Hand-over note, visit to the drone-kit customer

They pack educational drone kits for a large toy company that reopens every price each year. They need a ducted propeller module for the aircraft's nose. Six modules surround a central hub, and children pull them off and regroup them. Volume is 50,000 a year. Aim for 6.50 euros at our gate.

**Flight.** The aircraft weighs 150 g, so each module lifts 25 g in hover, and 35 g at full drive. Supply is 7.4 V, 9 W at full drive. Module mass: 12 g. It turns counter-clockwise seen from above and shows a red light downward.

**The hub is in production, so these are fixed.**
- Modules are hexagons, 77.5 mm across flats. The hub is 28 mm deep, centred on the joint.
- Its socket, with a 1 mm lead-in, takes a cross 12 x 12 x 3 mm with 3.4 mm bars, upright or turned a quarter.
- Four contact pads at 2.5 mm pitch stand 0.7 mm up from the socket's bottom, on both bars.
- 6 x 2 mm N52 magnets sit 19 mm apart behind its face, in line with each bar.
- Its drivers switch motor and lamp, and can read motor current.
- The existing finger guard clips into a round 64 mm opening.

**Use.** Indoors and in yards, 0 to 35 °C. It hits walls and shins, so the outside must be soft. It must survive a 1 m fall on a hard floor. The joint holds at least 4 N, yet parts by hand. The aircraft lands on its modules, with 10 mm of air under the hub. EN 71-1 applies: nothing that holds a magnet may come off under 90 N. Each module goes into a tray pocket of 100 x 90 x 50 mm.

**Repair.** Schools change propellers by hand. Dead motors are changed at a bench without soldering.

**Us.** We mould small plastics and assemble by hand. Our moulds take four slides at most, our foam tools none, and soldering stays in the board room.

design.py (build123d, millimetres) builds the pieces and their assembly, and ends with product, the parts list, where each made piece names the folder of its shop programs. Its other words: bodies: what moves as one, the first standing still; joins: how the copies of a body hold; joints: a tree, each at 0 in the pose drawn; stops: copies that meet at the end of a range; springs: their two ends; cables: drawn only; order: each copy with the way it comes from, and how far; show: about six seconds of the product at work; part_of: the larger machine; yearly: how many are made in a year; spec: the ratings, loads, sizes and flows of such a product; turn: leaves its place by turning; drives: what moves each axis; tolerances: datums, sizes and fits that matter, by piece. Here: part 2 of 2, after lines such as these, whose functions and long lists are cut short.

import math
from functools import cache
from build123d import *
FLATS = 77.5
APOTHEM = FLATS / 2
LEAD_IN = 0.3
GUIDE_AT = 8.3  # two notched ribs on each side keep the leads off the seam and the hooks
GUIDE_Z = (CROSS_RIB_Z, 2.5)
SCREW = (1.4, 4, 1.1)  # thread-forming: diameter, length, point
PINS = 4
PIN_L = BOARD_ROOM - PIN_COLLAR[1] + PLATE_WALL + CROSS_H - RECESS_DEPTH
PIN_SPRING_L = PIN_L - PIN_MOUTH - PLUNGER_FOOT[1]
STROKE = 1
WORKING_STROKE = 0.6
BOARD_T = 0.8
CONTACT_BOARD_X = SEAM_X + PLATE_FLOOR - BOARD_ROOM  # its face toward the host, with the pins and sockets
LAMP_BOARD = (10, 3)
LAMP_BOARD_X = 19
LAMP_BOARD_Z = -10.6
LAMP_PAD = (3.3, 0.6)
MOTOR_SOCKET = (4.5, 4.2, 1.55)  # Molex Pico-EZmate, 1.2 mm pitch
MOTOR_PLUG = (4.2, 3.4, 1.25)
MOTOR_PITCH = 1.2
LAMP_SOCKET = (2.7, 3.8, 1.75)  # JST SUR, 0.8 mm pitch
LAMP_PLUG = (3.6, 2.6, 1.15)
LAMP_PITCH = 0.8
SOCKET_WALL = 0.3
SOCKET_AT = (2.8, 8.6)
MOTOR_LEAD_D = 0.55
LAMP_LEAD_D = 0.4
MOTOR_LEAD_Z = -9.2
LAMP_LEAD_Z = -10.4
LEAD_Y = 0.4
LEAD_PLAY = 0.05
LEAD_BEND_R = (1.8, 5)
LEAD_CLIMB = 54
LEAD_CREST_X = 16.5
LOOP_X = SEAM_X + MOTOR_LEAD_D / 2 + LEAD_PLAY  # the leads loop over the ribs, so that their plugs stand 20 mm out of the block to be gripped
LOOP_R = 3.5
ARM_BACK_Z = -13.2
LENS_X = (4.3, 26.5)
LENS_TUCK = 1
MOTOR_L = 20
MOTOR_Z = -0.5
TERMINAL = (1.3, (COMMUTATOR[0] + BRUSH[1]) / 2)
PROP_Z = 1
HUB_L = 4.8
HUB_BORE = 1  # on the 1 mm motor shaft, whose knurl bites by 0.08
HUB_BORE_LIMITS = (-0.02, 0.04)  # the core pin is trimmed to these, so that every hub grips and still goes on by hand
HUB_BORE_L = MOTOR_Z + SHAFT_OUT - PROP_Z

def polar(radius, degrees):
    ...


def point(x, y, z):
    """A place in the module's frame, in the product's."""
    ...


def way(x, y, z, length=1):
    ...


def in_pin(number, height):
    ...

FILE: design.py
def service_loop(side, outer, start, z, lead, socket, plug_size, pitch):
    """From the arm's root over the ribs, through the guides of one side, to a plug. outer: 0 for the inner lead of the pair, 1 for the outer."""
    bend, out = LEAD_BEND_R[0], (outer - 0.5) * (lead + LEAD_PLAY)
    y, z, radius = side * (GUIDE_AT + out), z - out, LOOP_R + out
    reach = SOCKET_AT[0] - socket[0] / 2 + SOCKET_WALL + plug_size[0]
    end = Vector(CONTACT_BOARD_X + SOCKET_WALL + plug_size[2] / 2, side * reach, SOCKET_AT[1] + pitch * (outer - 0.5))
    return [
        ["frame", point(LENS_X[1] + 2 * LENS_TUCK, start, z), way(1, 0, 0)],
        ["frame", point(LOOP_X - bend, 0, z), way(1, 0, 0)],
        ["frame", point(LOOP_X, side * bend, z), way(0, side, 0)],
        ["frame", point(LOOP_X, y - side * radius, z), way(0, side, 0)],
        ["frame", point(LOOP_X, y, z + radius), way(0, 0, 1)],
        ["frame", point(LOOP_X, y, GUIDE_Z[1]), way(0, 0, 1)],
        ["frame", point(end.X - 3 * LEAD_IN, y, end.Z - abs(y - end.Y)), way(0.5, 0, 1)],
        ["frame", point(*end), way(0, -side, 0)],
    ]


def motor_lead(outer):
    """From a brush terminal, round the cup's floor, up the arm and past the lamp board to the motor's plug."""
    side = 2 * outer - 1
    x, y, z = TERMINAL[0], side * LEAD_Y, MOTOR_Z - MOTOR_L
    tight, wide = LEAD_BEND_R
    up = polar(1, LEAD_CLIMB)
    turn = Vector(x + tight, z) + polar(tight, LEAD_CLIMB - 90)
    knee = Vector(LEAD_CREST_X, MOTOR_LEAD_Z - wide) + polar(wide, LEAD_CLIMB + 90)
    return [
        ["frame", point(x, side * TERMINAL[1], z), way(0, 0, -1)],
        ["frame", point(x + tight, y, z - tight), way(1, 0, 0)],
        ["frame", point(turn.X, y, turn.Y), way(up.X, 0, up.Y)],
        ["frame", point(knee.X, y, knee.Y), way(up.X, 0, up.Y)],
        ["frame", point(LEAD_CREST_X, y, MOTOR_LEAD_Z), way(1, 0, 0)],
        *service_loop(-1, outer, y, MOTOR_LEAD_Z, MOTOR_LEAD_D, MOTOR_SOCKET, MOTOR_PLUG, MOTOR_PITCH),
    ]


def lamp_lead(outer):
    """From a land of the lamp board, along the arm to the lamp's plug."""
    side = 1 - 2 * outer
    y, z = side * LAMP_PAD[1], LAMP_BOARD_Z - BOARD_T - LAMP_LEAD_D / 2
    return [
        ["frame", point(LAMP_BOARD_X + LAMP_PAD[0], y, z), way(1, 0, 0)],
        ["frame", point(LAMP_BOARD_X + LAMP_BOARD[0] / 2, y, z), way(1, 0, 0)],
        *service_loop(1, outer, side * LEAD_Y, LAMP_LEAD_Z, LAMP_LEAD_D, LAMP_SOCKET, LAMP_PLUG, LAMP_PITCH),
    ]


MOTOR = "coreless brushed DC motor 8520, 7.4 V 7 W, 46000 rpm, 5.9 mNm at stall, knurled 1 mm shaft"
PIN = "spring-loaded contact pin 1.5 mm with solder tail, gold-plated, 12 V 3 A, 0.8 N at 1 mm"
STATOR = ["Motor can-1", "Motor bearing tube-1", "Motor sleeve-1", "Motor sleeve-2", "Motor magnet-1", "Motor cap-1", "Motor brush-1", "Motor brush-2"]
ROTOR = ["Motor shaft-1", "Motor winding-1", "Motor commutator-1", "Motor washer-1"]
NUMBERS = range(1, PINS + 1)

product = {
    "name": "Nose power module",
    "yearly": 50000,
    "part_of": "modular drone",
    "pieces": {
        "Frame": {"folder": "frame", "material": "PP", "finish": "#2a2829 plastic"},  # impact copolymer, tough in the cold
        "Foam ring": {"folder": "foam_ring", "material": "foam", "finish": "black foam"},
        "Arm lens": {"folder": "arm_lens", "material": "PP", "finish": "clear"},
        "Lamp board": {"folder": "lamp_board", "material": "FR4"},
        "Foot pad": {"folder": "foot_pad", "material": "silicone", "finish": "red rubber"},
        "Connector plate": {"folder": "connector_plate", "material": "PA6", "finish": "#2e2b2c plastic"},
        "Contact board": {"folder": "contact_board", "material": "FR4"},
        "Propeller": {"folder": "propeller", "material": "PP", "finish": "#e8140c plastic"},
        "Magnet": {"bought": "neodymium disc magnet 6 x 2, grade N52, nickel-plated", "finish": "nickel", "material": "neodymium", "grams": 0.42},
        "Plate screw": {"bought": f"TAPPING {SCREW[0]}x{SCREW[1]}", "finish": "stainless steel", "material": "stainless steel 304"},
        "Lamp LED": {"bought": "red LED, chip 0603, 0.6 mm high, 20 mA", "finish": "red plastic", "material": "FR4", "grams": 0.002},  # epoxy on a glass-fibre base
        # Sockets and plugs are drawn as their housings, without their gilded contacts
        "Motor socket": {"bought": "Molex Pico-EZmate header 78171-0002, 2 poles, 3 A", "finish": "black plastic", "material": "PA6-GF30", "grams": 0.025},
        "Motor plug": {"bought": "Molex Pico-EZmate plug 78172-0002, 2 poles, 3 A", "finish": "black plastic", "material": "PA6-GF30", "grams": 0.025},
        "Lamp socket": {"bought": "JST SUR header SM02B-SURS-TF, 2 poles, 0.5 A", "finish": "white plastic", "material": "PA6-GF30", "grams": 0.02},
        "Lamp plug": {"bought": "JST SUR plug 02SUR-32S, 2 poles, 0.5 A", "finish": "white plastic", "material": "PA6-GF30", "grams": 0.015},
        "Pin barrel": {"bought": PIN, "finish": "gold", "material": "brass", "grams": 0.04},
        "Pin plunger": {"bought": PIN, "finish": "gold", "material": "brass", "grams": 0.02},
        "Pin spring": {"bought": PIN, "finish": "stainless steel", "material": "stainless steel 304", "grams": 0.003},
        # The motor is one unit of 5.1 g. Its winding is fine wire, and its commutator has segments in a plastic hub
        "Motor can": {"bought": MOTOR, "finish": "nickel", "material": "steel", "grams": 1.63},
        "Motor bearing tube": {"bought": MOTOR, "finish": "brass", "material": "brass", "grams": 0.27},
        "Motor sleeve": {"bought": MOTOR, "finish": "bronze", "material": "sintered bronze", "grams": 0.02},
        "Motor magnet": {"bought": MOTOR, "finish": "nickel", "material": "neodymium", "grams": 2.42},
        "Motor cap": {"bought": MOTOR, "finish": "black plastic", "material": "PA6", "grams": 0.1},
        "Motor brush": {"bought": MOTOR, "finish": "gold", "material": "phosphor bronze", "grams": 0.005},
        "Motor shaft": {"bought": MOTOR, "finish": "stainless steel", "material": "stainless steel 420", "grams": 0.14},
        "Motor winding": {"bought": MOTOR, "finish": "copper", "material": "copper", "grams": 0.45},
        "Motor commutator": {"bought": MOTOR, "finish": "copper", "material": "copper", "grams": 0.06},
        "Motor washer": {"bought": MOTOR, "finish": "white plastic", "material": "PTFE", "grams": 0.001},
    },
    "tolerances": {"Propeller": {"features": [{"at": [0, 0, HUB_BORE_L / 2], "d": HUB_BORE, "size": list(HUB_BORE_LIMITS)}]}},
    "bodies": {"frame": ["Frame-1"], "rotor": [*ROTOR, "Propeller-1"], **{f"plunger {k}": [f"Pin plunger-{k}"] for k in NUMBERS}},
    # The lens shuts in the lamp board, and the plate keeps the contact board on its pegs.
    "joins": [
        ["Foam ring-1", "Frame-1", "snap"],
        ["Connector plate-1", "Frame-1", "snap"],
        ["Arm lens-1", "Frame-1", "snap"],
        ["Foot pad-1", "Frame-1", "snap"],  # stretched over the barbs
        ["Motor can-1", "Frame-1", "press"],  # tight, to hold when warm; a worn motor is driven out through the floor's opening
        ["Propeller-1", "Motor shaft-1", "press"],
        *[[f"Magnet-{k}", "Connector plate-1", "glue"] for k in (1, 2)],
        *[[f"Pin barrel-{k}", "Contact board-1", "solder"] for k in NUMBERS],
        *[[f"{name} socket-1", "Contact board-1", "solder"] for name in ("Motor", "Lamp")],
        ["Motor plug-1", "Motor socket-1", "snap"],
        ["Lamp plug-1", "Lamp socket-1", "press"],
        ["Lamp LED-1", "Lamp board-1", "solder"],
    ],
    # The magnetic joint to the host, upright or turned a quarter, is not listed, as the host is not drawn
    "joints": [
        {"name": "rotor", "type": "hinge", "on": "frame", "moves": "rotor", "at": point(0, 0, MOTOR_Z), "axis": way(0, 0, 1)},
        *[{"name": f"contact {k}", "type": "slide", "on": "frame", "moves": f"plunger {k}", "at": in_pin(k, PIN_L), "axis": way(-1, 0, 0), "range": [0, STROKE]} for k in NUMBERS],
    ],
    "stops": [{"joint": f"contact {k}", "at": end, "between": [f"Pin plunger-{k}", f"Pin barrel-{k}"]} for k in NUMBERS for end in (0, STROKE)],
    "springs": [{"copy": f"Pin spring-{k}", "from": ["frame", in_pin(k, 0)], "to": [f"plunger {k}", in_pin(k, PIN_SPRING_L)]} for k in NUMBERS],
    # Direct drive. Hover, 25 gf: 1.3 mNm at 24,000 rpm. Full drive, 35 gf: 1.8 mNm at 28,000 rpm.
    # Leads, contacts, fuse and driver leave 4.7 of the motor's 5.9 mNm at stall.
    "drives": [{"joint": "rotor", "by": ["Motor can-1", "Motor shaft-1"], "rated": 0.0013, "peak": 0.0047, "speed": 168000, "brake": False}],
    # Supply: one rail, 7.4 V from the host's two-cell pack, through sprung pins rated 3 A each.
    # Motor: pins 3 and 4, contact board (suppression capacitor, flyback diode, 1.5 A resettable fuse against a short), plug, red and blue 30 AWG leads.
    #   Its driver is a low-side PWM transistor in the host. 0.85 A in hover, 1.2 A at full drive, 3 A at starting or stalled.
    #   Stall: no fuse tells a hot stall (2 A) from full drive in time, so the driver must. It reads the current on pin 4 by a shunt, and
    #   cuts off until re-armed once this has been over 70% of the stall current at that duty for 0.3 s. A start is under that in 0.05 s;
    #   a held propeller warms the winding by 30 K.
    # Lamp: pins 2 and 1, contact board (680 ohm), plug, white and black 32 AWG leads, lamp board; 8 mA, switched by the host, 11 mA if its leads are shorted.
    # There is no brake, encoder, sensor or stop button: pulling the module off cuts its supply.
    "cables": [
        {"d": MOTOR_LEAD_D, "finish": "red plastic", "through": motor_lead(1)},
        {"d": MOTOR_LEAD_D, "finish": "blue plastic", "through": motor_lead(0)},
        {"d": LAMP_LEAD_D, "finish": "white plastic", "through": lamp_lead(0)},
        {"d": LAMP_LEAD_D, "finish": "black plastic", "through": lamp_lead(1)},
    ],
    # Motor and lamp board come with their leads and plugs. As each goes in, its plug is threaded through the arm's root and hangs out of
    # the open block until the contact board is there; the leads are laid in their guides before the plate goes on. The threading is left out
    "order": [
        {"put": ["Frame-1"]},
        {"put": STATOR + ROTOR, "from": way(0, 0, 1), "travel": 40},
        {"group": "lamp", "steps": [
            {"put": ["Lamp board-1"]},
            {"put": ["Lamp LED-1"], "from": way(0, 0, -1), "travel": 5},
        ]},
        {"put": ["@lamp"], "from": way(0, 0, -1), "travel": 20},
        {"put": ["Arm lens-1"], "turn": {"at": point(LENS_X[1], 0, ARM_BACK_Z), "axis": way(0, -1, 0), "angle": 12}, "path": [way(-1, 0, -0.25, 2), way(0, 0, -1, 20)]},
        {"group": "board", "steps": [
            {"put": ["Contact board-1"]},
            {"put": ["Motor socket-1", "Lamp socket-1"], "from": way(1, 0, 0), "travel": 5},
            {"put": [f"Pin {part}-{k}" for k in NUMBERS for part in ("barrel", "plunger", "spring")], "from": way(1, 0, 0), "travel": 10},
        ]},
        {"put": ["@board"], "from": way(1, 0, 0), "travel": 10},
        {"put": ["Motor plug-1"], "from": way(1, 0, 0), "travel": 10},
        {"put": ["Lamp plug-1"], "path": [way(0, 1, 0, 3), way(1, 0, 0, 10)]},
        {"group": "plate", "steps": [
            {"put": ["Connector plate-1"]},
            {"put": ["Magnet-1", "Magnet-2"], "from": way(-1, 0, 0), "travel": 10},
        ]},
        {"put": ["@plate"], "from": way(1, 0, 0), "travel": 15},
        {"put": [f"Plate screw-{k}" for k in (1, 2, 3, 4)], "from": way(1, 0, 0), "travel": 10},
        {"put": ["Foam ring-1"], "from": way(0, 0, -1), "travel": 45},  # its ends are spread by hand, then hooked over the fins
        {"put": ["Propeller-1"], "from": way(0, 0, 1), "travel": 20},
        {"put": ["Foot pad-1"], "from": way(0, 0, -1), "travel": 10},
    ],
    "show": [
        {"move": {f"contact {k}": WORKING_STROKE for k in NUMBERS}, "seconds": 0.5},
        {"light": True, "seconds": 0.5},
        {"move": {"rotor": 360}, "seconds": 1.5},
        {"move": {"rotor": 3600}, "seconds": 3.5, "steady": True},
    ],
    "spec": {
        "grams": 12,
        "size": [88.5, 44, FLATS],
        "volts": 7.4,
        "watts": 9,
        "loads": [
            {"on": "Propeller-1", "newtons": 0.4, "way": way(0, 0, 1), "at": point(0, 0, PROP_Z + HUB_L)},  # full thrust on a fresh pack
            {"on": "Connector plate-1", "newtons": 4, "way": way(1, 0, 0), "at": point(APOTHEM, 0, 0)},  # pulling the magnets off the host
            {"on": "Motor socket-1", "newtons": 8, "way": way(-1, 0, 0), "at": point(CONTACT_BOARD_X, -SOCKET_AT[0], SOCKET_AT[1])},  # plugging in
            {"on": "Lamp socket-1", "newtons": 5, "way": way(0, -1, 0), "at": point(CONTACT_BOARD_X, SOCKET_AT[0], SOCKET_AT[1])},  # plugging in
        ],
    },
}
